We are a young firm supplying shops that build and retube heat exchangers. Their operators hold heavy rolling motors by hand and take the torque in their wrists, so our first customers want a column-mounted, articulated tool holder arm.

1. Carry tools of 5 to 30 kg. Any tool in that range must float at any height once set. Tool torque up to 170 N m goes into the arm, not the operator.
2. Reach tubes 150 to 1,400 mm above the floor, with the motor's flange anywhere from 600 to 1,300 mm in front of the column and the spindle level and free to turn towards the tube sheet.
3. Raising or lowering takes one hand, at most 40 N at 0.2 m/s.
4. The arm stays up if its supply fails, and survives sudden loss of a 30 kg tool. It locks for tool changes at steps of 200 mm or less, and must not jump when unlocked.
5. The first arms carry our bought rolling tool: servo motor (100 mm square flange, 95 mm pilot, four screws on a 115 mm circle), 86 mm planetary gearbox (48 N m rated, 116 N m peak, 20 mm keyed shaft) and tube expander with 3/8 inch square drive.
6. It stands on concrete with M12 anchors, can be set plumb, and has a foot within 400 x 350 mm. Height is at most 2,250 mm. Mass without tool is at most 110 kg.
7. Indoor use, with dust and cutting oil. One shift, about 200 height changes a day. Wearing parts are changed without unbolting the column.
8. Sites have 6 bar shop air on DN 7.2 couplings, and 230 V.
9. We need 60 a year, with the first five at users within ten weeks. Tooling stays under €2,000. Works cost aim: €4,500 without the tool.
10. The maker is a general machinery builder with machining, sheet metal and welding, and regular suppliers of castings, mouldings, extrusions and coatings.

The designer's answer:

**What reaches the column**

1. *Load case.* A 30 kg tool weighs 294 N. I design for 1,500 mm from column face to tool swivel, so that at the required 1,300 mm the arm is still bent and the hand can move it both ways. The tool then tilts the shoulder, 90 mm in front of the column, with 294 N × 1.41 m = 415 N m. The links add about 130 N m and tool torque up to 170 N m, so about 715 N m in all.

2. *Column.* One S355 tube of 101.6 × 63.5 × 8 mm is guide support and cylinder housing in one. The tool's 441 N m about the column face, with the carriage at the top, tilts it by 441,000 × 1,717 / (210,000 × 1.31 million) = 0.0028 rad, or about 4 mm at the tool. The wall, 7 mm thick in the rail's seat, also takes the rail's M8 threads without nuts inside.

3. *Foot.* A 324 × 270 × 12 mm plate with gussets stands on four M8 levelling screws and is held by three M12 anchors. With screws at the front only, a floor that falls to the rear would need shims. The gussets stand on 25 mm packers, 25.8 mm clear of the passing carriage. On 4 mm packers the gap would be 4.8 mm and pinch fingers, for which ISO 13854 asks 25 mm. It cannot stand unbolted, so it is anchored before the arm goes on, and the arm comes off before the anchors are loosened.

**Reaching near and far in one plane**

4. *Lift and links.* A carriage with 1,500 mm of travel sets the height, and two links fold in a level plane. A parallelogram arm that also lifts would need balancing at every angle. Here the weight to be balanced is the same everywhere.

5. *Elbow.* One pin in a fork like this stops at 87.7°, which keeps the tool about 1.0 m from the shoulder and loses the near places straight ahead. Stacked links would fold, but one would sit a link's height lower. I use two pins 72 mm apart, so the links fold through 175° at one level. Rubber pads on the web end each swing.

6. *Link section.* Both links are 100 × 50 × 4 mm tubes on edge. At the shoulder, 545 N m of weight gives about 20 MPa, so they are stiff rather than highly stressed. Two clips on top of each link hold the tool's leads, because a folding elbow could crush a loose 230 V lead. The clips stand 150 mm from the elbow's pins. The 380 mm of lead between them has room to lie on the folded links in a loop of 60 mm radius.

**Floating 5 kg or 30 kg**

7. *Balancer.* About 28 kg of arm moves with the tool, so the pull needed is 324 to 569 N. A counterweight of up to 58 kg would bring the 94 kg arm to about 150 kg, over the limit. A spring would need a mechanical adjustment from 324 to 569 N. An electric hoist needs force sensing and control before it floats. An air cylinder needs one regulator.

8. *Bore.* With a 5 mm rope through the pressure room, a 40 mm bore gives 1,237 mm² × 0.6 MPa = 742 N. A 32 mm bore gives 471 N, too little. A half-stroke cylinder with a moving sheave needs twice the force, so a 49 mm bore, which does not fit the column's 47.5 mm inside depth. The 40 mm bore runs full stroke, floating the tools at 2.6 to 4.6 bar.

9. *Rope and head.* A 3 mm wire rope, coated to 5 mm, runs from the shoulder pin over two sheaves into the column. It breaks at 5.3 kN, seven times the cylinder's pull. The coating passes the seals whole, and both stripped ends lie in open air. At the top of the travel the upper block stops 30 mm under the head seat, and the carriage plate's edge 25 mm from the head's. A head 17 mm lower would leave 13 mm over the block and pinch fingers.

10. *Hand force.* A 7 mm air port above the piston and a 3.5 mm breather below it keep the estimated air drag to 3 N at 0.2 m/s.

**Guides and hinges that pass the torque**

11. *Lift guide.* Two size 35 blocks stand 166 mm apart on one profile rail. 715 N m / 0.166 m = 4.3 kN per block, against 49.5 kN. The rail lies in a seat milled after the column is welded and straightened.

12. *Shoulder and elbow.* At the elbow, 209 N m from the tool, about 30 from the outer link and 170 of torque act on bearings 84 mm apart, which makes 4.9 kN each. A single-row 20 × 42 bearing has a static rating of about 5 kN, which leaves no margin. The double-row 3004 has 9.6 kN. The shoulder's bearings are 261 mm apart and see 2.7 kN.

13. *Swivel.* A 42CrMo4 stem turns in two 6905 bearings. 170 N m bends its 22 mm shank to 162 MPa before notch effects. Both bearing types are 42 mm outside, so one seat diameter serves every barrel, which helps the cost aim.

14. *Drift.* No arm joint has a motor or brake. A felt washer in each of the three hinges gives an estimated 2 N m of friction.

**When something goes wrong**

15. *Lost supply.* A check valve holds the air if the supply fails. A hose-burst valve in the cylinder's top cap holds it if the tube does.

16. *Lost tool.* A steel dog on the carriage meets hydraulic shock absorbers of 125 J at both ends. I estimate 60 J at most after losing 30 kg.

17. *Parking.* A sprung pin enters one of ten holes, 150 mm apart. Its 10 mm head passes the 11 mm hole. If the arm is out of balance, the 7 mm neck lies on the hole's edge and the head overlaps the wall by 1.5 mm, so the pin comes out only while the arm floats.

**Making sixty a year**

The tooling limit and the ten weeks rule out castings for head, elbow and foot.

- Foot, gussets, carriage plate, lugs and elbow plates: laser-cut S355, welded. Fork bores and the blocks' seat are machined after welding.
- Column and links: sawn tube. Barrels and spacers: turned from thick tube.
- Pins, stem and chuck: turned 42CrMo4.
- Head halves, head seat and tool flange: milled 6061-T6. Sheaves, piston and cylinder caps: turned from the same alloy.
- Cylinder tube: precision-drawn 6063-T6, hard anodised.
- Bought: rail and blocks, bearings, shock absorbers, rope and its ends, seals, air set, lead clips, motor, gearbox, expander.

**Assembly and service**

1. Weld column and foot, straighten, mill the rail seat, drill and coat.
2. Lower in the cylinder tube with its end cap, then piston and gland on the rope.
3. Screw on rail and shock absorbers, slide on the blocks, then fit carriage, head seat and head.
4. Press the bearings into the links, with the spacers loose between them. Anchor the foot, pin on the inner link, fit the rope's end, then add elbow and outer link.
5. Park the arm, hang the tool, clip its leads onto both links and mount the air set behind the column. Feed the 10 mm air tube up its steel conduit.
6. Raise the pressure until the parking pin comes free.

For new seals, the arm is parked, the air let out and the rope's end at the shoulder undone. Head, column cap, and the gland's two screws and air fitting come off, and gland and piston draw out at the top.

**Check against the brief**

- 5 to 30 kg floating: met by calculation at all the required tube heights, 2.6 to 4.6 bar from a 6 bar supply. In the last 40 mm at each end of the travel, the shock absorbers' springs push back with 10 to 20 N.
- 170 N m: met by calculation for the bearings, with the elbow's at 4.9 of 9.6 kN. Not shown for the stem: notch and fatigue at its fillet and shrink fit have to be worked out. How far the welded elbow twists is to be tested.
- Heights: met. The spindle runs from 83 to 1,583 mm, the last 40 mm at each end against the shock absorbers.
- Distances: met, up to 1,500 mm at the swivel. With the swivel at 600 mm and the expander facing away, the motor's rear is 425 mm from the column. The swivel turns freely. Still to be worked out is how far foot, links and hinges tilt the spindle beyond the column's 0.0028 rad.
- 40 N by hand: to be tested. Seal and guide friction come on top of the air drag. The weight's tilt, 3.3 kN per block, alone costs up to 20 N at a friction of 0.003. Seals, sheaves and regulator must be added up before release.
- Supply failure and lost tool: to be tested.
- Locking: met, 150 mm steps. No jump when unlocked: to be tested. The pin's head passes only within 0.5 mm of the hole's centre.
- Bought tool: fit met, on its own flange (95 mm pilot, 115 mm circle) and chuck (20 mm shaft, 3/8 inch square). Its controller must cap the torque for this small expander.
- Foot 324 × 270 mm, height 2,030 mm: met. Setting plumb: met. The four levelling screws raise either end by up to 8 mm. Anchors: not shown. Their pull, and the pressure of the bare M8 screw tips on the concrete, must be calculated.
- Mass: met by estimate, 94 kg, which leaves 16 kg for the rope catch and folding stop below.
- Dust and oil, 200 height changes a day: to be tested. Hinge bearings and blocks are sealed and the rope has a wiper.
- Change of wearing parts: met. With head, seat and carriage off, the blocks slide off the rail's top, and hinge bearings leave with their links.
- Shop supplies: met. Air runs the arm and 230 V only the tool's controller.
- Sixty a year and ten weeks: not shown until shop hours and delivery times are known. Tooling and works cost: not costed, so quotes are needed. Laser-cut, sawn and turned pieces without patterns serve both.

Risks I don't accept:

- Nothing catches the arm if the rope breaks. The carriage needs a catch that the rope's pull holds open and that grips the rail when the rope goes slack. Its room between the blocks and its grip on an oily rail must be worked out, the grip tested with 30 kg, and it adds to the weight that floats.
- A tool swivelled across can hit shoulder or column when the arm is folded, and catch a hand. The folding needs a stop that still lets the swivel in to 600 mm.

Trade-offs I accept:
- Air drag rises to about 21 N at 0.5 m/s.
- If the regulator is turned down on a parked arm, the pin stays caught until the arm floats again.
- A tube sheet that faces the column must stand at least about 700 mm away, because the 575 mm from motor to expander tip has to back out in between.
- The tool's sockets must be turned aft near the floor.

The model that follows doesn't yet have the rope catch or the folding stop. No arm goes to an operator before both are in.

design.py (build123d, millimetres) builds the pieces and their assembly, and ends with product, the parts list, where each made piece names the folder of its shop programs. Its other words: bodies: what moves as one, the first standing still; joins: how the copies of a body hold; joints: a tree, each at 0 in the pose drawn; after: joints that move first; holds_by: the pair that keeps a setting, or hand, or load; flexible: thin and springy; stops: copies that meet at the end of a range; couples: gears, screws, belts and cables; followers: pushed along until they touch; springs: their two ends; cables: drawn only; order: each copy with the way it comes from, and how far; show: about six seconds of the product at work; stands: false if it is held, hung or bolted down; mounted: what a wall, door or bench holds; tube: a soft hose that may be pinched shut; in_place: wound, tied or threaded where it sits; carries: the load of its use; yearly: how many are made in a year; spec: the ratings, loads, sizes and flows of such a product; drives: what moves each axis; tools: tool points with their payload; unit: two parts of one bought reducer or screw. Part 1 of 3:

FILE: design.py
"""Column-mounted torque reaction arm with air counterbalance, carrying a servo tube rolling motor."""
import math

from build123d import *


UP = (Align.CENTER, Align.CENTER, Align.MIN)
DOWN = (Align.CENTER, Align.CENTER, Align.MAX)
CUT = Mode.SUBTRACT

# Threads: pitch and clearance hole by size; the pipe threads are ISO 228
G18, G14, GLAND_THREAD = 9.73, 13.16, 16
PITCH = {4: 0.7, 5: 0.8, 6: 1, 8: 1.25, 10: 1.5, 12: 1, GLAND_THREAD: 1.5, 20: 1.5, G18: 0.907, G14: 1.337}
CLEAR = {4: 4.5, 5: 5.5, 6: 6.6, 8: 9, 10: 11, 12: 13.5}
COUNTERBORE = {4: 8, 5: 10, 6: 11, 8: 14}
LEAD = 0.5  # lead-in chamfer of seats, pins and spigots

# Axes: x = 0 is the column's front face, the rail faces -x
TRAVEL = 1500
SHOULDER_X = -90
INNER_L, ELBOW_L, OUTER_L = 700, 72, 638
SHOULDER_SWING = 90  # to either side of straight
TOOL_DROP = 96  # link's underside to the spindle
ARM_Z = 1071
SHOULDER_A, ELBOW_A, FOREARM_A, SWIVEL_A = 20, -42, -65, 12

# Foot
FOOT_L, FOOT_W, FOOT_T, FOOT_X = 324, 270, 12, -48
FOOT_WAIST, FOOT_EAR, FOOT_R, FOOT_INSET_X, FOOT_INSET_Y = 200, 50, 8, 24, 16
FOOT_SCREWS = [(-FOOT_L / 2 + FOOT_INSET_X, s * (FOOT_W / 2 - FOOT_INSET_Y)) for s in (-1, 1)]
FOOT_ANCHORS = [(-x, y) for x, y in FOOT_SCREWS] + [(-70, 0)]  # holes for M12 floor anchors
FOOT_SCREWS += [(FOOT_L / 2 - FOOT_INSET_X, s * 80) for s in (-1, 1)]  # the rear pair stands between the anchors
FOOT_SCREW_L = 20
GUSSET_T, GUSSET_L, GUSSET_H, GUSSET_NOSE, GUSSET_LAP, GUSSET_R = 10, 205, 108, 28, 20, 20
GUSSET_HOLES = [(-52, 47, 28), (-96, 37, 22), (-132, 29, 16)]  # x, height, diameter
HEEL_L, HEEL_NOSE, HEEL_R = 48, 36, 10
PACKER_T = 25  # sets each gusset off the column, 25.8 clear of the carriage that runs between them (ISO 13854)

# Column: 4 x 2 1/2 x 5/16 inch hollow section
COLUMN_W, COLUMN_D, COLUMN_R, COLUMN_L = 101.6, 63.5, 12, 2015
COLUMN_WALL = 8  # thick enough to be tapped M8; the seam lies in the near narrow side, clear of the cylinder
COLUMN_TOP = FOOT_T + COLUMN_L
CAP_T, CAP_PLUG, CAP_PLAY, CAP_R = 3, 14, 1.5, 6
CAP_SCREW_Y, CAP_SCREW_DROP, CAP_TAP = 20, 8, 10

# Size 35 profile rail and flanged blocks (ISO 12090)
RAIL_L, RAIL_W, RAIL_H, RAIL_WAIST, RAIL_PITCH, RAIL_HOLES, RAIL_SINK = 1810, 34, 29, 25, 80, 23, 12
RAIL_Z = 970
RAIL_SEAT, RAIL_SEAT_PLAY, RAIL_SEAT_R = 1, 0.2, 9  # a shallow groove, milled in the welded and straightened column
RAIL_TOP = RAIL_Z + RAIL_L / 2
RAIL_SCREWS = [RAIL_Z + (k - (RAIL_HOLES - 1) / 2) * RAIL_PITCH for k in range(RAIL_HOLES)]
BLOCK_H, BLOCK_W, BLOCK_BODY, BLOCK_FLANGE, BLOCK_GAP, BLOCK_L, BLOCK_CAP = 48, 100, 68, 18, 7.5, 80, 16
BLOCK_ALONG, BLOCK_ACROSS, BLOCK_PLAY, BLOCK_PITCH = 62, 82, 0.05, 166
BLOCK_CAP_SCREWS = [(s * 26, 22) for s in (-1, 1)]
BLOCK_CAP_GRIP, NIPPLE_Z = 10, 38
BLOCK_END = BLOCK_PITCH / 2 + BLOCK_L / 2 + BLOCK_CAP
RAIL_SPARE = 7  # left above the upper block when the dog lies on the upper buffer's fixed stop
HIGHEST = RAIL_TOP - RAIL_SPARE - BLOCK_END
LOWEST = HIGHEST - TRAVEL

# Lift stops: a steel dog on the carriage runs beside the column, between two buffers, and carries the parking pin
DOG_H, DOG_T, DOG_Y, DOG_R, DOG_FOOT_T, DOG_FOOT_Y, DOG_GRIP = 40, 25, 67, 9, 17, 9, 10
DOG_SCREWS = [(y, s * 11) for y in (19, 37) for s in (-1, 1)]  # y, z
# The buffers are hydraulic. Their stroke is the last 40 mm of the travel, and the dog then lies on the body, so nothing overruns
BUFFER_THREAD, BUFFER_L, BUFFER_STROKE, BUFFER_H, BUFFER_X, BUFFER_LAND = 20, 125, 40, 30, 45, 15
BUFFER_NOSE_D, BUFFER_NOSE_L, BUFFER_ROD_D, BUFFER_BUTTON_D, BUFFER_BUTTON_H, BUFFER_NUT_FLATS, BUFFER_NUT_H = 18, 6, 6, 12, 5, 24, 6
SHELF_T, SHELF_ROOT, SHELF_R = 12, 18, 12
BUFFER_ZS = (LOWEST - DOG_H / 2, HIGHEST + DOG_H / 2)  # their fixed stops

# Parking pin: its head passes through the column's wall. An arm that is too heavy or too light lays the neck on the hole's edge,
# and the head then catches 1.5 mm behind the wall: the pin can be drawn only while the arm floats
PARK_X, PARK_HOLE_D, PARK_PITCH = 25, 11, 150
PARK_ZS = [LOWEST + (k + 0.5) * PARK_PITCH for k in range(TRAVEL // PARK_PITCH)]
PARK_HEAD_D, PARK_HEAD_L, PARK_NECK_D, PARK_NECK_L, PARK_NECK_R = 10, 3, 7, 11, 1
PARK_SHANK_D, PARK_SHANK_L, PARK_PLAY, PARK_STEP_D, PARK_TAIL_D, PARK_TAIL_END = 12, 18, 0.05, 9, 8, 6
PARK_HANDLE_D, PARK_HANDLE_L, PARK_HANDLE_PRESS = 5, 50, 0.02  # an m6 dowel
PARK_SPRING_D, PARK_SPRING_WIRE, PARK_SPRING_COILS, PARK_SPRING_FREE, PARK_SPRING_L = 11.4, 0.9, 9, 45, 18  # 7 N with the pin in, 19 N fully drawn
PLUNGER_THREAD, PLUNGER_RELIEF, PLUNGER_RELIEF_D, PLUNGER_FLATS, PLUNGER_HEX_H, PLUNGER_D = 20, 3, 17.5, 24, 8, 18
PLUNGER_TRAVEL, PLUNGER_PULL, PLUNGER_SLOT, PLUNGER_WALL, PLUNGER_REAMED, PLUNGER_TAIL_HOLE = 16, 3, 6, 3, 38, 8.2

# Carriage
CARRIAGE_H, CARRIAGE_T, CARRIAGE_END_W, CARRIAGE_TAPER = 300, 12, 94, 24
CARRIAGE_FACE = BLOCK_H + CARRIAGE_T  # above the rail's seat
CARRIAGE_X = RAIL_SEAT - CARRIAGE_FACE
CARRIAGE_HOLES = [(b * BLOCK_PITCH / 2 + a * BLOCK_ALONG / 2, s * BLOCK_ACROSS / 2) for b in (-1, 1) for a in (-1, 1) for s in (-1, 1)]
LUG_T, LUG_BACK = 10, 6
LUG_REACH = CARRIAGE_X - SHOULDER_X
SHOULDER_PAD_L, SHOULDER_PAD_W, SHOULDER_PAD_Y = 78, 16, 40  # 200 N on the folded arm presses it with 4 MPa

# Links and hinges
LINK_H, LINK_W, LINK_R, LINK_COPE = 100, 50, 6, 7
LINK_WALL, LINK_VENT = 4, 3  # the vent lets hot air out in welding
CLIP_AT, CLIP_L, CLIP_W, CLIP_H = 150, 14, 38, 12  # lead clips on top of the links, each 150 from a hinge
CLIP_WAY, CLIP_WAY_H, CLIP_WAY_Y = 10, 9.5, 11
BARREL_D, BARREL_BORE = LINK_W, 36
PIN_D, BEARING_D, BEARING_W, BEARING_RING = 20, 42, 16, 27  # double-row size 3004: C0 is twice the 4.9 kN of full load and torque at the elbow
STEM_D, TIP_BEARING_W, TIP_BEARING_RING = 25, 9, 30.5
BEARING_PLAY, BEARING_PRESS, SHEAVE_PRESS, RING_EDGE = 0.03, 0.02, 0.01, 0.3
SEAT_SPARE = 0.5  # the second bearing of a barrel is pressed by both rings until it meets the spacer, and stays off its shoulder
LAND_H, FORK_LEAD = 1.5, 1  # a chamfered land on each fork's lower plate carries the inner ring
SHOULDER_BARREL_L = CARRIAGE_H - 2 * LUG_T - 2 * LAND_H
SPACER_D, SPACER_NECK_L, SPACER_WALL, SPACER_PLAY = BARREL_BORE - 2, 25, 2.5, 1  # a spacer's thick middle lines it up for the pin, which then keeps it off the barrel
FELT_D, FELT_BORE, FELT_T = 49, 29, 2  # dense SAE F-1 felt, squeezed by a quarter: about 2 N m
RECESS_D, WASHER_D, WASHER_T = 31, 30, 4
PIN_PLAY, LONG_PIN_PLAY, PIN_SHORT, PIN_TAP = 0.02, 0.04, 0.5, 18
SHOULDER_PIN_L = CARRIAGE_H - 2 * WASHER_T - PIN_SHORT
SLEEVE_L, SLEEVE_HOLE = LUG_T + LAND_H, 12.2
ELBOW_T, WEB_T = 10, 12
ELBOW_PAD_L, ELBOW_PAD_W, ELBOW_PAD_T = 90, 14, 6  # a strip along each edge of the web, clear of the barrel
ELBOW_PAD_Y = (BARREL_D - ELBOW_PAD_W) / 2
FORK_GAP = LINK_H + 2 * LAND_H
ELBOW_PIN_L = LINK_H + LAND_H + ELBOW_T - WASHER_T - PIN_SHORT
PIN_HEAD_D, PIN_HEAD_PROUD, PIN_SOCKET, PIN_SOCKET_DEEP, PIN_PILOT_DEEP = 25, 5, 8, 6, 9
PIN_HEAD_H = LAND_H + ELBOW_T + PIN_HEAD_PROUD  # the head slides through the top plate and clamps the inner rings, so the fork's gap is free
SINK_D = 13.6  # for an ISO 10642 M6 head
# Each link's side meets its pad at 87.7 degrees; folded on both, the tip stays 73 mm off the inner link
ELBOW_SWING = round(180 - 2 * math.degrees(math.atan2(LINK_W, ELBOW_L - WEB_T - 2 * ELBOW_PAD_T)), 1)
SHOULDER_PAD_T = LUG_REACH - LINK_W / 2
STEM_COLLAR_D, STEM_COLLAR_L, STEM_FLATS, STEM_NECK_D, STEM_FILLET = 30, 30, 27, 22, 3
UNDERCUT_R, UNDERCUT_DEEP, UNDERCUT_W, UNDERCUT_FLOOR = 0.6, 0.3, 2.5, 1.4  # DIN 509 E, under the lower bearing
STEM_SHANK_L, STEM_PRESS, STEM_VENT_D, STEM_PIN_D, STEM_PIN_L, STEM_PIN_DROP = 26, 0.04, 18, 6, 30, 14

# Head: two sheaves turn the rope from the shoulder pin down into the column
CYLINDER_X = 32.5
ROPE_D, ROPE_R = 5, 28
SHEAVE_Z, SHEAVE_D, SHEAVE_W, SHEAVE_GROOVE, SHEAVE_LIP_D = 1962, 62, 16, 5.5, 19
SHEAVE_XS = (SHOULDER_X + ROPE_R, CYLINDER_X - ROPE_R)
AXLE_L, AXLE_SEAT, AXLE_DRILLED = 24, 12.3, 13  # shut in between blind holes
AXLE_D, SHEAVE_BEARING_D, SHEAVE_BEARING_W, SHEAVE_BEARING_RING = 8, 22, 7, 12.5  # size 608
HEAD_W, HEAD_FRONT, HEAD_TOP, HEAD_LOW, HEAD_R = 50, -97, 63, -35, 5.5
HEAD_FOOT = -64  # 30 above the upper block at the top of its travel, and 25 from the carriage plate's edge (ISO 13854)
HEAD_FLANGE, HEAD_LIP = 5, 3
TAIL_W, TAIL_END, TAIL_R = 32, 41, 9
POCKET_D, POCKET_DEEP, POCKET_NECK, BOSS_D, ROPE_WAY = 65, 9, 22, 12, 8
HEAD_SCREWS = [(sum(SHEAVE_XS) / 2, 19 + 36 * k) for k in (-1, 0, 1)]
HEAD_TAP = 18
MOUNT_Y, MOUNT_HIGH, MOUNT_LOW, MOUNT_GRIP = 16, 47, -47, 18
SEAT_T, SEAT_SINK, SEAT_SCREWS = 22, 10, (-53, 52)
WINDOW_W, WINDOW_H, WINDOW_R = 34, 84, 5
COVER_T, COVER_R, COVER_PLAY, COVER_BACK, COVER_LOW, COVER_RELIEF, COVER_SEAM = 1.5, 1.5, 0.5, -60, -38, 1.5, 0.3
COVER_SCREW_X, COVER_SCREW_Y, COVER_TAP = -78, 6, 8

# Balancer inside the column: 40 mm bore, 740 N at 6 bar
BORE, TUBE_D, TUBE_L, TUBE_TOP = 40, 43, 1630, 1858
TUBE_MOUTH_D, TUBE_LEAD_L = 41.4, 2.6  # 15 degree lead-in, wider than the free seals
TUBE_FLOAT = 2  # the tube stands on the end cap and ends short of the gland's shoulder, so its sawn length is free
GLAND_Z = TUBE_TOP + TUBE_FLOAT
SPIGOT_L, SPIGOT_PLAY = 18, 0.25
ORING_BORE, ORING_CORD, ORING_AT, ORING_GROOVE_D, ORING_GROOVE_W = 35, 2.5, 11, 36, 3.3
GLAND_D, GLAND_H, GLAND_WAY = 60, 36, 10
GLAND_FLAT = COLUMN_D - COLUMN_WALL - CYLINDER_X  # both caps lie on the back wall, and leave 3 mm to the front one
GLAND_PORT_Z, GLAND_SCREW_Z, GLAND_SCREW_Y, GLAND_TAP, PORT_TAP, PORT_HOLE_D = 11, 28, 12, 12, 9, 24
PORT_SINK_D, PORT_SINK, PORT_DRILLED = 20, 4, 11
PORT_BORE, CUSHION_D = 7, 3.5  # through gland and end cap: with tube and fittings, 3 N of drag at 0.2 m/s and 21 N at 0.5 m/s under full load
GUIDE_THREAD_L, GUIDE_L, GUIDE_NOSE_D, GUIDE_BORE, GUIDE_HEAD_H, GUIDE_FLATS = 7, 14.5, 14, 5.2, 7, 19
GUIDE_RELIEF, GUIDE_RELIEF_D, GUIDE_TAP, GUIDE_PLAY = 2.5, 14, 11.5, 0.2
ROPE_SEAL_D, ROPE_SEAL_H, ROPE_SEAL_ROOM, THROAT_D, THROAT_Z = 11, 4, 4.5, 6, 15
ROPE_SEAL_LIP, WIPER_D, WIPER_H = 0.4, 10, 3
END_CAP_H, END_CAP_SPIGOT, VENT_D, VENT_DEEP = 20, 14, 6, 20
END_CAP_Z = TUBE_TOP - TUBE_L
PISTON_D, PISTON_L, PISTON_POCKET_D, PISTON_POCKET_DEEP = 39.6, 50, 10, 23
OVERRUN = 20  # spare stroke at each end, for the rope's stretch and length
PISTON_SEAL_BORE, PISTON_SEAL_H, PISTON_SEAL_ROOM, PISTON_SEAL_AT = 30, 7, 8, 6
BAND_BORE, BAND_T, BAND_W, BAND_AT = 37, 1.48, 10, 32

# Rope ends: both grip the bare 3 mm wire, and both lie in open air. The jacket runs whole through the pressure room and a seal in the piston
WIRE_BORE = 3.5
TERMINAL_D, TERMINAL_L = 9.5, 20  # swaged, in the piston's underside
ROPE_END_D, ROPE_END_L, ROPE_END_ROOM = 10.5, 40, 4  # screwed together on a cone, inside the shoulder pin
NUT_THREAD, NUT_L, NUT_RELIEF, NUT_RELIEF_D, NUT_BORE, NUT_FLATS, NUT_HEAD_H, NUT_TAP = 12, 16, 2, 10.5, 5.5, 15, 7, 15
PISTON_Z = GLAND_Z - SPIGOT_L - GUIDE_HEAD_H - OVERRUN - (ARM_Z - LOWEST)

# Air set behind the column, in a folded guard; the hose rises in a steel conduit
AIR_Y, AIR_Z = 96, 1150
BRACKET_T, BRACKET_R, BRACKET_LOW, BRACKET_TOP, SIGHT_D = 3, 3, -150, 28, 36
BRACKET_STEP, BRACKET_LEG = 25, 22  # it steps back from the column, so that the dog passes more than a finger's 25 mm away (ISO 13854)
BRACKET_START, BRACKET_SIDE, BRACKET_DEEP, BRACKET_END = -22, AIR_Y + 26, BRACKET_STEP + 78, AIR_Y - 30  # inside sizes
BRACKET_HOLES = [(y, z) for y in (-12, 6) for z in (BRACKET_LOW + 12, BRACKET_TOP - 12)]
REGULATOR_HOLES = [(AIR_Y + 11, s * 14) for s in (-1, 1)]
REGULATOR_D, REGULATOR_W, REGULATOR_H = 36, 40, 44
AIR_X = COLUMN_D + BRACKET_STEP + BRACKET_T + REGULATOR_D / 2
AIR_BORE, PIPE_THREAD_L, CHECK_L, FILTER_L, BURST_L = 6, 8, 30, 56, 20
CONDUIT_D, CONDUIT_W, CONDUIT_WALL, CONDUIT_R, CONDUIT_L, CONDUIT_Z = 35, 20, 3, 4, 570, 1240
HOSE_BORE, HOSE_R = 7.5, 50
HOSE_D, ELBOW_AXIS, ELBOW_REACH, HOSE_INSERT, FITTING_THREAD_L = 10, 16.5, 27, 21, 7
VALVE_BORE = 8  # bore
VALVE_L = 42  # length, end to end
VALVE_DEEP = 9  # depth of the female thread
VALVE_MALE = 9  # length of the male thread
VALVE_AF = 20  # both hexagons, across flats
VALVE_BALL = 11.2  # ball diameter
VALVE_STEM = 5  # stem diameter
VALVE_H = 27  # from the pipe's axis to the handle's top
VALVE_REACH = 24  # length of the T handle
GAUGE_D = 39  # outside diameter of the case
GAUGE_DEPTH = 26  # depth of the case
GAUGE_TL = 10  # length of the stud with its tip
GAUGE_TIP = 2  # length of the tip that centres the washer
GAUGE_TIPD = 4  # diameter of the tip
GAUGE_SW = 14  # across the spanner flats
GAUGE_NECK = 8  # from the thread's shoulder to the back of the case
GAUGE_ARBOR = 1.5  # the movement's spindle
GAUGE_REST = 135  # pointer at zero, anticlockwise from the top
GAUGE_READS = 79  # degrees: 2.9 bar floats the arm with this tool

# Rolling tool: its pieces lie along z, forward from the stem, with x up
MOTOR_SQ, MOTOR_L, MOTOR_FLANGE_T, MOTOR_NOTCH, MOTOR_CORNER = 100, 154, 10, 18, 5
MOTOR_PILOT, MOTOR_PILOT_H, MOTOR_PCD, MOTOR_SHAFT, MOTOR_SHAFT_L = 95, 3, 115, 19, 55  # IEC 60072 flange FF115
MOTOR_LID_SCREW, LID_SINK, LID_TAP = 29, 5, 18
SOCKET_THREAD, SOCKET_TAP = 20, 10
SOCKET_OUT = 31  # from the motor's side to the plug's axis
FLANGE_FRONT, FLANGE_BACK, FLANGE_RECESS, FLANGE_BORE, FLANGE_GRIP, FLANGE_TAP = 17, -21, 4, 44, 19, 19
FLANGE_PAD_T, FLANGE_PAD_R = 5, 40  # a pad, as wide as the gearbox, gives the stem's socket a 6 mm wall
GEARBOX_D, GEARBOX_FRONT, GEARBOX_PCD, GEAR_RATIO, HUB_D, HUB_END = 86, 120, 70, 16, 40, 42
CLAMP_Z, CLAMP_OFF, CLAMP_SEAT = 26, 13.5, 4  # the hub's clamp screw, reached through the housing
CLAMP_TURN = -math.degrees(math.asin(CLAMP_OFF / (GEARBOX_D / 2)))
SPINDLE_D, SPINDLE_END, KEY_W, KEY_L, KEY_TOP, KEYWAY_TOP = 20, 158, 6, 25, 12.5, 12.8  # DIN 6885 key
CHUCK_Z, CHUCK_L, CHUCK_D, CHUCK_BODY_L, CHUCK_NOSE_D = 125, 67, 34, 38, 29
CHUCK_SQUARE, CHUCK_PILOT, CHUCK_MOUTH, CHUCK_SCREWS = 9.7, 10, 14, (18, 57)  # takes a 3/8 inch square drive, ISO 1174
CHUCK_RELIEF_D, CHUCK_RELIEF_W = 27, 4  # chip room behind the keyway
DRIVE_SQUARE, MANDREL_Z, MANDREL_TIP = 9.5, 174, 400
COLLAR_Z, COLLAR_END, CAGE_END, CAGE_D, COLLAR_THREAD_L = 214, 268, 330, 12, 50
DRIVE_L, MANDREL_SHANK_D, MANDREL_NUT_D, MANDREL_NUT_L = 22, 11, 7.6, 13
# The mandrel stands fully fed: drawn back by FEED, its taper lets the rolls close from 13.2 to 12.1 mm
MANDREL_D, MANDREL_TAPER, ROLL_D, ROLL_L, ROLL_Z, ROLL_SKEW = 6.8, 1 / 50, 3.2, 32, 308, 1.5  # at the rolls' middle
FEED = MANDREL_TIP - MANDREL_NUT_L - CAGE_END


def tap_drill(d):
    return round(d - PITCH[d], 1)


def drill_depth(d, thread):
    """A blind tapped hole is drilled three pitches deeper than its thread."""
    return math.ceil(thread + 3 * PITCH[d])


def tapped(d, thread, drilled=None):
    """A tapped hole, from z = 0 down."""
    with BuildPart() as hole:
        Cylinder(d / 2, thread, align=DOWN)
        Cylinder(tap_drill(d) / 2, drilled or drill_depth(d, thread), align=DOWN)
    return hole.part


def seat(d, depth):
    """A bore with its lead-in, from z = 0 down."""
    with BuildPart() as hole:
        Cylinder(d / 2, depth, align=DOWN)
        Cone(d / 2, d / 2 + LEAD, LEAD, align=DOWN)
    return hole.part


def facing(point, way):
    """A place at point whose z points the given way."""
    return Plane(point, z_dir=way).location


def rims(part, *ends):
    """The outer round edge at the lowest (0) or highest (-1) end of a turned piece."""
    levels = part.edges().filter_by(GeomType.CIRCLE).group_by(Axis.Z)
    return [levels[end].sort_by(SortBy.RADIUS)[-1] for end in ends]


def outline(corners):
    """A flat shape through corners (x, y) or (x, y, radius)."""
    with BuildSketch() as shape:
        with BuildLine():
            Polyline(*[c[:2] for c in corners], close=True)
        make_face()
        for x, y, radius in (c for c in corners if len(c) == 3):
            fillet(shape.vertices().sort_by_distance((x, y, 0))[0], radius)
    return shape.sketch


def ring(outside, bore, length):
    with BuildPart() as piece:
        Cylinder(outside / 2, length, align=UP)
        Hole(bore / 2)
    return piece.part


def hexagon(flats, height):
    with BuildPart() as prism:
        with BuildSketch():
            RegularPolygon(flats / 2, 6, major_radius=False)
        extrude(amount=height)
    return prism.part


def turned(corners):
    """A round piece from its half section: corners (radius, z) or (radius, z, fillet)."""
    with BuildPart() as piece:
        with BuildSketch(Plane.XZ):
            add(outline(corners))
        revolve(axis=Axis.Z)
    return piece.part


def both_sides(half):
    """Corners on the +y side, completed by their mirror image."""
    return half + [(x, -y, *r) for x, y, *r in reversed(half)]


# ---------------------------------------------------------------- foot and column

EAR_X, EAR_CUT = FOOT_L / 2 - FOOT_EAR, (FOOT_W - FOOT_WAIST) / 2
FOOT_OUTLINE = both_sides([(x, y, FOOT_R) for x, y in [
    (FOOT_L / 2, FOOT_W / 2), (EAR_X, FOOT_W / 2), (EAR_X - EAR_CUT, FOOT_WAIST / 2),
    (EAR_CUT - EAR_X, FOOT_WAIST / 2), (-EAR_X, FOOT_W / 2), (-FOOT_L / 2, FOOT_W / 2)]])
GUSSET_OUTLINE = [(GUSSET_LAP, 0), (GUSSET_LAP, GUSSET_H), (0, GUSSET_H), (-GUSSET_L, GUSSET_NOSE, GUSSET_R), (-GUSSET_L, 0)]
HEEL_OUTLINE = [(0, 0), (HEEL_L, 0), (HEEL_L, HEEL_NOSE, HEEL_R), (GUSSET_T, GUSSET_H), (0, GUSSET_H)]

# Holes in the column: y, height above the floor
COLUMN_FRONT_M8 = [(0, z) for z in RAIL_SCREWS] + [(0, SHEAVE_Z + z) for z in SEAT_SCREWS]
COLUMN_BACK_M6 = [(y, AIR_Z + z) for y, z in BRACKET_HOLES]
CYLINDER_SCREWS = [(s * GLAND_SCREW_Y, GLAND_Z + GLAND_SCREW_Z) for s in (-1, 1)] + [(0, END_CAP_Z - END_CAP_H / 2)]
CAP_SCREWS = [(s * CAP_SCREW_Y, COLUMN_TOP - CAP_SCREW_DROP) for s in (-1, 1)]
PORT_Z = GLAND_Z + GLAND_PORT_Z
RAIL_SEAT_W, RAIL_SEAT_L = RAIL_W + RAIL_SEAT_PLAY, RAIL_L + 2 * RAIL_SEAT_R


def make_foot_plate():
    with BuildPart() as plate:
        extrude(outline(FOOT_OUTLINE), FOOT_T, dir=(0, 0, 1))
        with Locations(*FOOT_SCREWS):
            Hole(8 / 2)  # M8
        with Locations(*FOOT_ANCHORS):
            Hole(CLEAR[12] / 2)
    return plate.part


def make_gusset():
    with BuildPart() as gusset:
        extrude(outline(GUSSET_OUTLINE), GUSSET_T, dir=(0, 0, 1))
        for x, y, d in GUSSET_HOLES:
            with Locations((x, y)):
                Hole(d / 2)
    return gusset.part


def make_gusset_packer():
    with BuildPart() as packer:
        Box(GUSSET_LAP, GUSSET_H, PACKER_T, align=Align.MIN)
    return packer.part


def make_rear_gusset():
    with BuildPart() as gusset:
        extrude(outline(HEEL_OUTLINE), GUSSET_T, dir=(0, 0, 1))
    return gusset.part


def make_column():
    with BuildPart() as column:
        with BuildSketch(Plane.XY.offset(FOOT_T)):
            with Locations((COLUMN_D / 2, 0)):
                RectangleRounded(COLUMN_D, COLUMN_W, COLUMN_R)
                RectangleRounded(COLUMN_D - 2 * COLUMN_WALL, COLUMN_W - 2 * COLUMN_WALL, COLUMN_R - COLUMN_WALL, mode=CUT)
        extrude(amount=COLUMN_L)
        with BuildSketch(Plane.YZ):
            with Locations(*COLUMN_FRONT_M8):
                Circle(8 / 2)
            with Locations((0, SHEAVE_Z)):
                RectangleRounded(WINDOW_W, WINDOW_H, WINDOW_R)
        extrude(amount=COLUMN_WALL, mode=CUT)
        with BuildSketch(Plane.YZ):
            with Locations((0, RAIL_Z)):
                RectangleRounded(RAIL_SEAT_W, RAIL_SEAT_L, RAIL_SEAT_R)
        extrude(amount=RAIL_SEAT, mode=CUT)
        with Locations(*[facing((PARK_X, COLUMN_W / 2, z), (0, 1, 0)) for z in PARK_ZS]):  # holes for the parking pin
            Hole(PARK_HOLE_D / 2, COLUMN_WALL)
        with BuildSketch(Plane.YZ.offset(COLUMN_D)):  # holes in the back wall
            for d, places in ((6, COLUMN_BACK_M6), (CLEAR[6], CYLINDER_SCREWS), (CLEAR[5], CAP_SCREWS), (PORT_HOLE_D, [(0, PORT_Z)])):
                with Locations(*places):
                    Circle(d / 2)
        extrude(amount=-COLUMN_WALL, mode=CUT)
    return column.part


PLUG_D, PLUG_W = COLUMN_D - 2 * COLUMN_WALL - CAP_PLAY, COLUMN_W - 2 * COLUMN_WALL - 2 * CAP_PLAY


def make_column_cap():
    with BuildPart() as cap:
        with BuildSketch():
            RectangleRounded(COLUMN_D, COLUMN_W, COLUMN_R)
        extrude(amount=CAP_T)
        with BuildSketch():  # the plug lies against the back wall
            with Locations((CAP_PLAY / 2, 0)):
                RectangleRounded(PLUG_D, PLUG_W, CAP_R)
        extrude(amount=-CAP_PLUG)
        chamfer(cap.edges().group_by(Axis.Z)[0], LEAD)
        with Locations(*[facing((COLUMN_D / 2 - COLUMN_WALL, y, -CAP_SCREW_DROP), (1, 0, 0)) for y, _ in CAP_SCREWS]):
            add(tapped(5, CAP_TAP), mode=CUT)
    return cap.part


# ---------------------------------------------------------------- lift guide and carriage

def rail_section(length, play):
    """The rail's profile, grown by play, along x."""
    w, n, h = RAIL_W / 2 + play, RAIL_WAIST / 2 + play, RAIL_H
    with BuildPart() as bar:
        with BuildSketch(Plane.YZ):
            with BuildLine():
                Polyline((0, -play), (w, -play), (w, h * 0.45), (n, h * 0.58), (n, h * 0.68), (w, h * 0.8), (w, h * 0.95 + play), (w - h * 0.05, h + play), (0, h + play), close=True)
            make_face()
            mirror(about=Plane.YZ)
        extrude(amount=length / 2, both=True)
    return bar.part


def make_rail():
    with BuildPart() as rail:
        add(rail_section(RAIL_L, 0))
        with Locations((0, 0, RAIL_H)):
            with GridLocations(RAIL_PITCH, 1, RAIL_HOLES, 1):
                CounterBoreHole(CLEAR[8] / 2, COUNTERBORE[8] / 2, RAIL_SINK, RAIL_H)
    return rail.part


def make_guide_block():
    with BuildPart() as block:
        with Locations((0, 0, BLOCK_H)):
            Box(BLOCK_L, BLOCK_BODY, BLOCK_H - BLOCK_GAP, align=DOWN)
            Box(BLOCK_L, BLOCK_W, BLOCK_FLANGE, align=DOWN)
        chamfer(block.edges().filter_by(Axis.X).group_by(Axis.Z)[-1], 1)
        add(rail_section(BLOCK_L, BLOCK_PLAY), mode=CUT)
        with GridLocations(BLOCK_ALONG, BLOCK_ACROSS, 2, 2):
            Hole(10 / 2)  # M10
        with Locations(*[facing((s * BLOCK_L / 2, y, z), (s, 0, 0)) for s in (-1, 1) for y, z in BLOCK_CAP_SCREWS]):
            Hole(4 / 2, 10)  # M4
    return block.part


def make_block_end_cap():
    with BuildPart() as cap:
        with Locations((0, 0, BLOCK_GAP)):
            Box(BLOCK_CAP, BLOCK_BODY - 1, BLOCK_H - BLOCK_GAP - 2, align=UP)
        chamfer(cap.edges().filter_by(Axis.X).group_by(Axis.Z)[-1], 2)
        add(rail_section(BLOCK_CAP, 0.15), mode=CUT)
        with Locations(*[facing((BLOCK_CAP / 2, y, z), (1, 0, 0)) for y, z in BLOCK_CAP_SCREWS]):
            CounterBoreHole(CLEAR[4] / 2, COUNTERBORE[4] / 2, BLOCK_CAP - BLOCK_CAP_GRIP)
        with Locations(facing((BLOCK_CAP / 2, 0, NIPPLE_Z), (1, 0, 0))):
            Hole(6 / 2, 8)  # M6
    return cap.part


def make_grease_nipple():
    with BuildPart() as nipple:
        add(hexagon(9, 12))
        Cylinder(6 / 2, 6, align=DOWN)  # M6
        with Locations(facing((0, 0, 7), (0, 1, 0))):
            Cylinder(2.2, 11, align=UP)
        with Locations((0, 12, 7)):
            Sphere(3.2)
    return nipple.part


DOG_BACK, DOG_END = RAIL_SEAT - BLOCK_H, BUFFER_X + BUFFER_LAND
DOG_OUTLINE = [(DOG_BACK, DOG_FOOT_Y), (DOG_BACK + DOG_FOOT_T, DOG_FOOT_Y), (DOG_BACK + DOG_FOOT_T, DOG_Y - DOG_T / 2, DOG_R),
               (DOG_END, DOG_Y - DOG_T / 2), (DOG_END, DOG_Y + DOG_T / 2), (DOG_BACK, DOG_Y + DOG_T / 2)]
SHELF_OUTLINE = [(SHELF_ROOT, COLUMN_W / 2), (DOG_END, COLUMN_W / 2), (DOG_END, DOG_Y + BUFFER_LAND, SHELF_R), (BUFFER_X - SHELF_R, DOG_Y + BUFFER_LAND, SHELF_R)]


def make_stop_dog():
    """Its foot is screwed to the carriage's back, between the blocks."""
    with BuildPart() as dog:
        extrude(outline(DOG_OUTLINE), DOG_H / 2, both=True)
        with Locations(*[facing((DOG_BACK + DOG_FOOT_T, y, z), (1, 0, 0)) for y, z in DOG_SCREWS]):
            CounterBoreHole(CLEAR[8] / 2, COUNTERBORE[8] / 2, DOG_FOOT_T - DOG_GRIP, DOG_FOOT_T)
        with Locations(facing((PARK_X, DOG_Y + DOG_T / 2, 0), (0, 1, 0))):
            Hole(PLUNGER_THREAD / 2, DOG_T)  # M20 x 1.5
    return dog.part


def make_buffer_shelf():
    """Welded to the column's far side, along both ends and the face that looks at the dog; the lock nut lies on the other face."""
    with BuildPart() as shelf:
        extrude(outline(SHELF_OUTLINE), SHELF_T, dir=(0, 0, 1))
        with Locations((BUFFER_X, DOG_Y)):
            Hole(BUFFER_THREAD / 2)  # M20 x 1.5
    return shelf.part


def make_buffer():
    """z = 0 is its fixed stop; the rod's button sinks in flush."""
    with BuildPart() as buffer:
        with Locations((0, 0, -BUFFER_NOSE_L)):
            add(shank(BUFFER_THREAD, BUFFER_L - BUFFER_NOSE_L))
        Cylinder(BUFFER_NOSE_D / 2, BUFFER_NOSE_L, align=DOWN)
        CounterBoreHole(BUFFER_ROD_D / 2 + 0.03, BUFFER_BUTTON_D / 2 + 0.25, BUFFER_BUTTON_H + 0.5, 2 * BUFFER_STROKE + 1)
    return buffer.part


def make_buffer_rod():
    with BuildPart() as rod:
        with Locations((0, 0, BUFFER_STROKE)):
            Cylinder(BUFFER_BUTTON_D / 2, BUFFER_BUTTON_H, align=DOWN)
            chamfer(rims(rod, -1), LEAD)
            Cylinder(BUFFER_ROD_D / 2, 2 * BUFFER_STROKE, align=DOWN)
    return rod.part


def make_buffer_nut():
    with BuildPart() as nut:
        add(hexagon(BUFFER_NUT_FLATS, BUFFER_NUT_H))
        Hole(BUFFER_THREAD / 2)
    return nut.part


# Along the plunger, from the dog's outer side, with the pin at rest
PARK_SHANK_Z = PARK_HEAD_L + PARK_NECK_L - DOG_T
PARK_SPRING_Z = PARK_SHANK_Z + PARK_SHANK_L
PLUNGER_FLOOR = PARK_SPRING_Z + PARK_SPRING_L
PLUNGER_SLOT_Z = PLUNGER_FLOOR + PLUNGER_WALL
PLUNGER_NOTCH_Z = PLUNGER_SLOT_Z + PLUNGER_TRAVEL
PLUNGER_END = PLUNGER_NOTCH_Z + PARK_HANDLE_D / 2


def make_plunger_body():
    """The handle rests in the shallow notch; pulled and turned a quarter, it runs down the deep slot, and the pin goes in."""
    with BuildPart() as body:
        add(shank(PLUNGER_THREAD, DOG_T))  # M20 x 1.5
        with Locations((0, 0, -PLUNGER_RELIEF)):
            add(ring(2 * PLUNGER_THREAD, PLUNGER_RELIEF_D, PLUNGER_RELIEF), mode=CUT)
        Cylinder(PLUNGER_D / 2, PLUNGER_END, align=UP)
        chamfer(rims(body, -1), LEAD)
        add(hexagon(PLUNGER_FLATS, PLUNGER_HEX_H))
        Hole(PLUNGER_TAIL_HOLE / 2)
        with Locations(facing((0, 0, -DOG_T), (0, 0, -1))):
            Hole((PARK_SHANK_D - 0.2) / 2, DOG_T + PLUNGER_FLOOR)
            add(seat(PARK_SHANK_D, PLUNGER_REAMED), mode=CUT)
        for floor, turn in ((PLUNGER_NOTCH_Z, 0), (PLUNGER_SLOT_Z, 90)):
            with Locations((0, 0, floor)):
                Box(2 * PLUNGER_D, PLUNGER_SLOT, PLUNGER_END, rotation=(0, 0, turn), align=UP, mode=CUT)
    return body.part


def make_parking_pin():
    """Head, neck, shank, the step that ends the pull, and the tail with the handle's hole."""
    head, neck, body, step, tail = (v / 2 for v in (PARK_HEAD_D, PARK_NECK_D, PARK_SHANK_D - PARK_PLAY, PARK_STEP_D, PARK_TAIL_D))
    catch, stop, end = PARK_HEAD_L - DOG_T, PLUNGER_FLOOR - PLUNGER_PULL, PLUNGER_END + PARK_TAIL_END
    with BuildPart() as pin:
        add(turned([(0, -DOG_T), (head, -DOG_T), (head, catch), (neck, catch), (neck, PARK_SHANK_Z, PARK_NECK_R), (body, PARK_SHANK_Z),
                    (body, PARK_SPRING_Z), (step, PARK_SPRING_Z), (step, stop), (tail, stop), (tail, end), (0, end)]))
        chamfer(rims(pin, 0), 2 * LEAD)
        chamfer(rims(pin, -1), LEAD)
        with Locations(facing((0, 0, PLUNGER_END), (1, 0, 0))):
            Hole((PARK_HANDLE_D - PARK_HANDLE_PRESS) / 2)
    return pin.part


def make_parking_spring():
    return ring(PARK_SPRING_D, PARK_SPRING_D - 2 * PARK_SPRING_WIRE, PARK_SPRING_L)


def make_shoulder_pad():
    with BuildPart() as pad:
        Box(SHOULDER_PAD_L, SHOULDER_PAD_W, SHOULDER_PAD_T, align=UP)
    return pad.part


CARRIAGE_OUTLINE = both_sides([(CARRIAGE_H / 2, CARRIAGE_END_W / 2), (CARRIAGE_H / 2 - CARRIAGE_TAPER, BLOCK_W / 2),
                               (CARRIAGE_TAPER - CARRIAGE_H / 2, BLOCK_W / 2), (-CARRIAGE_H / 2, CARRIAGE_END_W / 2)])


def make_carriage_plate():
    """Its ends narrow a little, to the width of the lugs."""
    with BuildPart() as plate:
        extrude(outline(CARRIAGE_OUTLINE), CARRIAGE_T, dir=(0, 0, 1))
        with Locations(*CARRIAGE_HOLES):
            Hole(CLEAR[10] / 2)
        with Locations(*[(z, y) for y, z in DOG_SCREWS]):
            Hole(8 / 2)  # M8 for the stop dog
    return plate.part


# The lug's flanks run from its back corners to touch the round nose
LUG_CORNER = (LUG_REACH - LUG_BACK, CARRIAGE_END_W / 2)
LUG_TOUCH = math.atan2(LUG_CORNER[1], LUG_CORNER[0]) + math.acos(BARREL_D / 2 / math.hypot(*LUG_CORNER))
LUG_NOSE = (BARREL_D / 2 * math.cos(LUG_TOUCH), BARREL_D / 2 * math.sin(LUG_TOUCH))
LUG_OUTLINE = both_sides([LUG_NOSE, LUG_CORNER, (LUG_REACH, CARRIAGE_END_W / 2)])


def lower_fork_plate(shape, thickness, pins):
    """z = 0 is the inner face. Each pin has a land for its bearing, and a recess outside for its washer."""
    with BuildPart() as plate:
        extrude(shape, thickness, dir=(0, 0, 1))
        with Locations(*pins):
            Cylinder(BEARING_RING / 2, LAND_H, align=DOWN)
        chamfer(plate.edges().group_by(Axis.Z)[0], FORK_LEAD)
        with Locations(*[facing((x, y, -LAND_H), (0, 0, -1)) for x, y in pins]):
            add(seat(PIN_D, thickness), mode=CUT)
        with Locations(*[(x, y, thickness) for x, y in pins]):
            Cylinder(RECESS_D / 2, WASHER_T, align=DOWN, mode=CUT)
    return plate.part


def upper_fork_plate(shape, thickness, pins):
    """z = 0 is the inner face, whose rim leads the felt in."""
    with BuildPart() as plate:
        extrude(shape, thickness, dir=(0, 0, 1))
        chamfer(plate.edges().group_by(Axis.Z)[0], FORK_LEAD)
        with Locations(*[(x, y, thickness) for x, y in pins]):
            add(seat(PIN_HEAD_D, thickness), mode=CUT)
    return plate.part


def lug_shape():
    with BuildSketch() as shape:
        with BuildLine():
            Polyline(*LUG_OUTLINE)
            ThreePointArc(LUG_OUTLINE[-1], (-BARREL_D / 2, 0), LUG_OUTLINE[0])
        make_face()
    return shape.sketch


def make_shoulder_lug():
    return lower_fork_plate(lug_shape(), LUG_T, [(0, 0)])


def make_top_lug():
    return upper_fork_plate(lug_shape(), LUG_T, [(0, 0)])


# ---------------------------------------------------------------- links and hinges

def link_tube(length):
    """A tube on edge, coped at both ends for barrels that stand length apart."""
    with BuildPart() as tube:
        with BuildSketch(Plane.YZ):
            RectangleRounded(LINK_W, LINK_H, LINK_R)
            RectangleRounded(LINK_W - 2 * LINK_WALL, LINK_H - 2 * LINK_WALL, LINK_R - LINK_WALL, mode=CUT)
        extrude(amount=length / 2 - LINK_COPE, both=True)
        with GridLocations(length, 1, 2, 1):
            Cylinder(BARREL_D / 2, LINK_H, mode=CUT)
        Cylinder(LINK_VENT / 2, LINK_H, align=DOWN, mode=CUT)
        with GridLocations(length - 2 * CLIP_AT, 1, 2, 1):
            Cylinder(4 / 2, LINK_H, align=UP, mode=CUT)  # M4 for the lead clips
    return tube.part


def make_inner_tube():
    return link_tube(INNER_L)


def make_outer_tube():
    return link_tube(OUTER_L)


def make_lead_clip():
    """Holds the tool's two leads on a link, with its screw between them."""
    with BuildPart() as clip:
        Box(CLIP_L, CLIP_W, CLIP_H, align=UP)
        chamfer(clip.edges().filter_by(Axis.X).group_by(Axis.Z)[-1], 2)
        with BuildSketch(Plane.YZ):
            with Locations(*[(s * CLIP_WAY_Y, 0) for s in (-1, 1)]):
                SlotOverall(2 * CLIP_WAY_H, CLIP_WAY, rotation=90)
        extrude(amount=CLIP_L, both=True, mode=CUT)
        Hole(CLEAR[4] / 2)
    return clip.part


def barrel(length, bearing_width):
    """The seat at -z takes the weight; the one at +z is deeper than its bearing."""
    with BuildPart() as sleeve:
        Cylinder(BARREL_D / 2, length)
        chamfer(rims(sleeve, 0, -1), LEAD)
        Hole(BARREL_BORE / 2)
        for side, depth in ((-1, bearing_width), (1, bearing_width + SEAT_SPARE)):
            with Locations(facing((0, 0, side * length / 2), (0, 0, side))):
                add(seat(BEARING_D - BEARING_PRESS, depth), mode=CUT)
    return sleeve.part


def make_shoulder_barrel():
    return barrel(SHOULDER_BARREL_L, BEARING_W)


def make_link_barrel():
    return barrel(LINK_H, BEARING_W)


def make_tip_barrel():
    return barrel(LINK_H, TIP_BEARING_W)


def spacer(length, pin):
    """Stands between the inner rings."""
    with BuildPart() as tube:
        Cylinder(SPACER_D / 2, length - 2 * SPACER_NECK_L)
        chamfer(rims(tube, 0, -1), LEAD)
        Cylinder((pin + SPACER_PLAY) / 2 + SPACER_WALL, length)
        Hole((pin + SPACER_PLAY) / 2)
        levels = tube.edges().filter_by(GeomType.CIRCLE).group_by(Axis.Z)
        chamfer(levels[0] + levels[-1], LEAD)
    return tube.part


def make_long_spacer():
    return spacer(SHOULDER_BARREL_L - 2 * BEARING_W, PIN_D)


def make_short_spacer():
    return spacer(LINK_H - 2 * BEARING_W, PIN_D)


def make_tip_spacer():
    return spacer(LINK_H - 2 * TIP_BEARING_W, STEM_D)


def make_friction_washer():
    return ring(FELT_D, FELT_BORE, FELT_T)


ROPE_END_DROP = NUT_L - WASHER_T  # under the shoulder pin's top
ROPE_END_DRILLED = ROPE_END_DROP + ROPE_END_L + ROPE_END_ROOM


def make_shoulder_pin():
    with BuildPart() as pin:
        Cylinder((PIN_D - LONG_PIN_PLAY) / 2, SHOULDER_PIN_L, align=DOWN)
        chamfer(rims(pin, 0, -1), LEAD)
        add(tapped(NUT_THREAD, NUT_TAP, ROPE_END_DRILLED), mode=CUT)  # M12 x 1, and room for the rope's end
        with Locations(facing((0, 0, -SHOULDER_PIN_L), (0, 0, -1))):
            add(tapped(8, PIN_TAP), mode=CUT)
    return pin.part


def make_pin_sleeve():
    """Caps the shoulder pin, slides in the top lug and bears on the upper inner ring; z = 0 is its rim."""
    with BuildPart() as sleeve:
        Cylinder((PIN_HEAD_D - PIN_PLAY) / 2, SLEEVE_L, align=UP)
        chamfer(rims(sleeve, 0, -1), LEAD)
        with Locations(facing((0, 0, 0), (0, 0, -1))):
            add(seat(PIN_D, SLEEVE_L - WASHER_T), mode=CUT)
        Hole(SLEEVE_HOLE / 2)
    return sleeve.part


def make_rope_nut():
    """A hollow screw: the rope's end turns freely under it, so nothing twists the rope."""
    with BuildPart() as nut:
        add(shank(NUT_THREAD, NUT_L))
        with Locations((0, 0, -NUT_RELIEF)):
            add(ring(2 * NUT_THREAD, NUT_RELIEF_D, NUT_RELIEF), mode=CUT)
        add(hexagon(NUT_FLATS, NUT_HEAD_H))
        Hole(NUT_BORE / 2)
    return nut.part


def make_rope_end():
    """Body and cap of a cone terminal, which a spanner opens again."""
    with BuildPart() as end:
        Cylinder(ROPE_END_D / 2, ROPE_END_L, align=DOWN)
        chamfer(rims(end, 0, -1), LEAD)
        Hole(WIRE_BORE / 2)
    return end.part


def make_pin_washer():
    with BuildPart() as washer:
        Cylinder(WASHER_D / 2, WASHER_T, align=UP)
        chamfer(rims(washer, 0, -1), LEAD)
        Hole(CLEAR[8] / 2)
    return washer.part


def make_pin_cap():
    with BuildPart() as cap:
        Cylinder(WASHER_D / 2, WASHER_T + PIN_SHORT, align=UP)
        chamfer(rims(cap, 0, -1), LEAD)
        with Locations((0, 0, WASHER_T + PIN_SHORT)):
            CounterSinkHole(CLEAR[6] / 2, SINK_D / 2, counter_sink_angle=90)
    return cap.part


ELBOW_PINS = [(s * ELBOW_L / 2, 0) for s in (-1, 1)]


def elbow_shape():
    with BuildSketch() as shape:
        SlotCenterToCenter(ELBOW_L, BARREL_D)
    return shape.sketch


def make_elbow_top_plate():
    return upper_fork_plate(elbow_shape(), ELBOW_T, ELBOW_PINS)


def make_elbow_bottom_plate():
    return lower_fork_plate(elbow_shape(), ELBOW_T, ELBOW_PINS)


def make_elbow_pad():
    with BuildPart() as pad:
        Box(ELBOW_PAD_L, ELBOW_PAD_W, ELBOW_PAD_T, align=UP)
    return pad.part


def make_elbow_web():
    with BuildPart() as web:
        Box(FORK_GAP, BARREL_D, WEB_T, align=UP)
    return web.part


def make_elbow_pin():
    with BuildPart() as pin:
        Cylinder((PIN_HEAD_D - PIN_PLAY) / 2, PIN_HEAD_H, align=UP)
        chamfer(rims(pin, 0, -1), LEAD)
        Cylinder((PIN_D - PIN_PLAY) / 2, ELBOW_PIN_L, align=DOWN)
        chamfer(rims(pin, 0), LEAD)
        with Locations((0, 0, PIN_HEAD_H)):
            Cylinder(PIN_SOCKET / 2, PIN_PILOT_DEEP, align=DOWN, mode=CUT)
        with Locations((0, 0, PIN_HEAD_H - PIN_SOCKET_DEEP)):
            add(hexagon(PIN_SOCKET + 0.05, PIN_SOCKET_DEEP), mode=CUT)
        with Locations(facing((0, 0, -ELBOW_PIN_L), (0, 0, -1))):
            add(tapped(6, PIN_TAP), mode=CUT)
    return pin.part


STEM_JOURNAL_L = LINK_H - PIN_SHORT
STEM_FOOT = TOOL_DROP - MOTOR_SQ / 2 + STEM_SHANK_L

def make_tool_stem():
    """z = 0 is the collar's top, which bears on the lower bearing."""
    journal, collar, neck = (STEM_D - PIN_PLAY) / 2, STEM_COLLAR_D / 2, (STEM_NECK_D + STEM_PRESS) / 2
    with BuildPart() as stem:
        add(turned([(0, STEM_JOURNAL_L), (journal, STEM_JOURNAL_L), (journal, UNDERCUT_W), (journal - UNDERCUT_DEEP, UNDERCUT_FLOOR), (journal - UNDERCUT_DEEP, 0, UNDERCUT_R),
                    (collar, 0), (collar, -STEM_COLLAR_L), (neck, -STEM_COLLAR_L, STEM_FILLET), (neck, -STEM_FOOT), (0, -STEM_FOOT)]))
        chamfer(rims(stem, 0, -1) + list(stem.edges().filter_by(GeomType.CIRCLE).group_by(SortBy.RADIUS)[-1]), LEAD)
        with Locations(*[facing((s * STEM_FLATS / 2, 0, -STEM_COLLAR_L / 2), (s, 0, 0)) for s in (-1, 1)]):
            Box(2 * STEM_COLLAR_L, 2 * STEM_COLLAR_L, STEM_COLLAR_D, align=UP, mode=CUT)
        with Locations((0, 0, STEM_JOURNAL_L)):
            add(tapped(8, PIN_TAP), mode=CUT)
        with Locations(facing((0, 0, STEM_SHANK_L - STEM_FOOT - STEM_PIN_DROP), (1, 0, 0))):
            Cylinder(STEM_PIN_D / 2, STEM_COLLAR_D, mode=CUT)
    return stem.part


# ---------------------------------------------------------------- head

SEAT_H, SEAT_MID = HEAD_TOP - HEAD_FOOT, (HEAD_TOP + HEAD_FOOT) / 2
SEAT_TAPS = [(z, s * MOUNT_Y) for z in (MOUNT_LOW, MOUNT_HIGH) for s in (-1, 1)]
FLANGE_X = -SEAT_T - HEAD_FLANGE
HEAD_OUTLINE = [(HEAD_FRONT, HEAD_LOW), (FLANGE_X, HEAD_LOW, HEAD_R), (FLANGE_X, HEAD_FOOT + 3 * HEAD_LIP, HEAD_R),
                (FLANGE_X - HEAD_LIP, HEAD_FOOT + HEAD_LIP), (FLANGE_X - HEAD_LIP, HEAD_FOOT), (-SEAT_T, HEAD_FOOT),
                (-SEAT_T, HEAD_LOW, HEAD_R), (TAIL_END, HEAD_LOW), (TAIL_END, -HEAD_LOW, TAIL_R),
                (-SEAT_T, -HEAD_LOW, HEAD_R), (-SEAT_T, HEAD_TOP), (HEAD_FRONT, HEAD_TOP, HEAD_LIP)]
ROPE_WAYS = [((SHOULDER_X, 0), (SHOULDER_X, HEAD_LOW - ROPE_WAY)), ((SHEAVE_XS[0], ROPE_R), (SHEAVE_XS[1], ROPE_R)),
             ((CYLINDER_X, 0), (CYLINDER_X, HEAD_LOW - ROPE_WAY))]


def make_head_seat():
    """x runs up the column from the sheaves' height."""
    with BuildPart() as block:
        with BuildSketch():
            with Locations((SEAT_MID, 0)):
                Rectangle(SEAT_H, HEAD_W)
            RectangleRounded(WINDOW_H, WINDOW_W, WINDOW_R, mode=CUT)
        extrude(amount=SEAT_T)
        with Locations(*[(x, 0, SEAT_T) for x in SEAT_SCREWS]):
            CounterBoreHole(CLEAR[8] / 2, COUNTERBORE[8] / 2, SEAT_SINK)
        with Locations(*SEAT_TAPS):
            Hole(6 / 2)  # M6
    return block.part


def head_half(side):
    """y runs up from the sheaves' height; the joint face is z = 0 and the half lies on that side of it."""
    with BuildPart() as half:
        extrude(outline(HEAD_OUTLINE), HEAD_W / 2, dir=(0, 0, side))
        with BuildSketch(Plane.XY.offset(side * TAIL_W / 2)):  # the tail reaches through the column's window
            with Locations((-SEAT_T, 0)):
                Rectangle(SEAT_T + TAIL_END, SEAT_H, align=(Align.MIN, Align.CENTER))
        extrude(amount=side * HEAD_W, mode=CUT)
        with BuildSketch():
            with Locations(*[(x, 0) for x in SHEAVE_XS]):
                Circle(POCKET_D / 2)
            with Locations((sum(SHEAVE_XS) / 2, 0)):
                Rectangle(POCKET_NECK, POCKET_NECK)
        extrude(amount=side * POCKET_DEEP, mode=CUT)
        with BuildSketch():
            for a, b in ROPE_WAYS:
                SlotCenterPoint((Vector(a) + Vector(b)) / 2, b, ROPE_WAY)
        extrude(amount=side * ROPE_WAY / 2, mode=CUT)
        with Locations(*[(x, 0, side * (POCKET_DEEP + SHEAVE_BEARING_W) / 2) for x in SHEAVE_XS]):
            Cylinder(BOSS_D / 2, POCKET_DEEP - SHEAVE_BEARING_W)
        with Locations(*[facing((x, 0, 0), (0, 0, -side)) for x in SHEAVE_XS]):
            Hole(AXLE_D / 2, AXLE_SEAT)
            Hole((AXLE_D - 0.2) / 2, AXLE_DRILLED)
        with Locations(facing((HEAD_FRONT, MOUNT_HIGH, side * MOUNT_Y), (-1, 0, 0))):
            CounterBoreHole(CLEAR[6] / 2, COUNTERBORE[6] / 2, -HEAD_FRONT - SEAT_T - MOUNT_GRIP)
        with Locations(facing((FLANGE_X, MOUNT_LOW, side * MOUNT_Y), (-1, 0, 0))):
            Hole(CLEAR[6] / 2)
        with Locations(facing((COVER_SCREW_X, HEAD_TOP, side * COVER_SCREW_Y), (0, 1, 0))):
            add(tapped(4, COVER_TAP), mode=CUT)
        with Locations(*HEAD_SCREWS):
            if side > 0:
                Hole(CLEAR[5] / 2)
            else:
                add(tapped(5, HEAD_TAP, HEAD_W / 2), mode=CUT)
    return half.part


def make_head_near_half():
    return head_half(1)


def make_head_far_half():
    return head_half(-1)


def make_sheave():
    with BuildPart() as sheave:
        Cylinder(SHEAVE_D / 2, SHEAVE_W)
        chamfer(rims(sheave, 0, -1), LEAD)
        Hole(SHEAVE_LIP_D / 2)
        with Locations((0, 0, SHEAVE_W / 2)):
            add(seat(SHEAVE_BEARING_D - SHEAVE_PRESS, SHEAVE_W / 2 + SHEAVE_BEARING_W), mode=CUT)
        with BuildSketch(Plane.XZ):
            with Locations((ROPE_R - ROPE_D / 2 + SHEAVE_GROOVE, 0)):
                SlotOverall(2 * SHEAVE_GROOVE, SHEAVE_GROOVE)
        revolve(axis=Axis.Z, mode=CUT)
    return sheave.part


COVER_HALF = HEAD_W / 2 + COVER_PLAY  # inside
COVER_DEEP = COVER_BACK - HEAD_FRONT + COVER_PLAY
COVER_SCREW_IN = COVER_SCREW_X - HEAD_FRONT + COVER_PLAY


def make_head_cover():
    """The front's inside is z = 0 and the flanges fold to +z; y runs up from the sheaves' height."""
    outer, start = COVER_R + COVER_T, COVER_R + COVER_RELIEF
    with BuildPart() as cover:
        with BuildSketch(Plane.XZ.offset(-COVER_LOW)):  # front and sides
            add(outline([(-COVER_HALF - COVER_T, COVER_DEEP), (-COVER_HALF - COVER_T, -COVER_T, outer), (COVER_HALF + COVER_T, -COVER_T, outer),
                         (COVER_HALF + COVER_T, COVER_DEEP), (COVER_HALF, COVER_DEEP), (COVER_HALF, 0, COVER_R), (-COVER_HALF, 0, COVER_R), (-COVER_HALF, COVER_DEEP)]))
        extrude(amount=HEAD_TOP - COVER_R - COVER_RELIEF - COVER_LOW, dir=(0, 1, 0))
        with BuildSketch(Plane.YZ):  # front and top
            add(outline([(0, -COVER_T), (HEAD_TOP + COVER_T, -COVER_T, outer), (HEAD_TOP + COVER_T, COVER_DEEP), (HEAD_TOP, COVER_DEEP), (HEAD_TOP, 0, COVER_R), (0, 0)]))
        extrude(amount=COVER_HALF - COVER_R - COVER_RELIEF, both=True)
        with BuildSketch(Plane.XY.offset(start)):  # past the corner reliefs the top overlaps the sides
            with Locations((0, HEAD_TOP + COVER_T / 2)):
                Rectangle(2 * (COVER_HALF + COVER_T), COVER_T)
            with Locations(*[(s * (COVER_HALF + COVER_T / 2), HEAD_TOP - COVER_SEAM) for s in (-1, 1)]):
                Rectangle(COVER_T, 2 * start, align=(Align.CENTER, Align.MAX))
        extrude(amount=COVER_DEEP - start)
        with Locations(*[facing((s * COVER_SCREW_Y, HEAD_TOP + COVER_T, COVER_SCREW_IN), (0, 1, 0)) for s in (-1, 1)]):
            Hole(CLEAR[4] / 2, COVER_T)
    return cover.part


# ---------------------------------------------------------------- balancer

def make_cylinder_tube():
    """Precision-drawn to H11 and hard anodised; no hole breaks its bore."""
    with BuildPart() as tube:
        Cylinder(TUBE_D / 2, TUBE_L, align=DOWN)
        Hole(BORE / 2)
        Cone(BORE / 2, TUBE_MOUTH_D / 2, TUBE_LEAD_L, align=DOWN, mode=CUT)
    return tube.part


SPIGOT_D = BORE - SPIGOT_PLAY
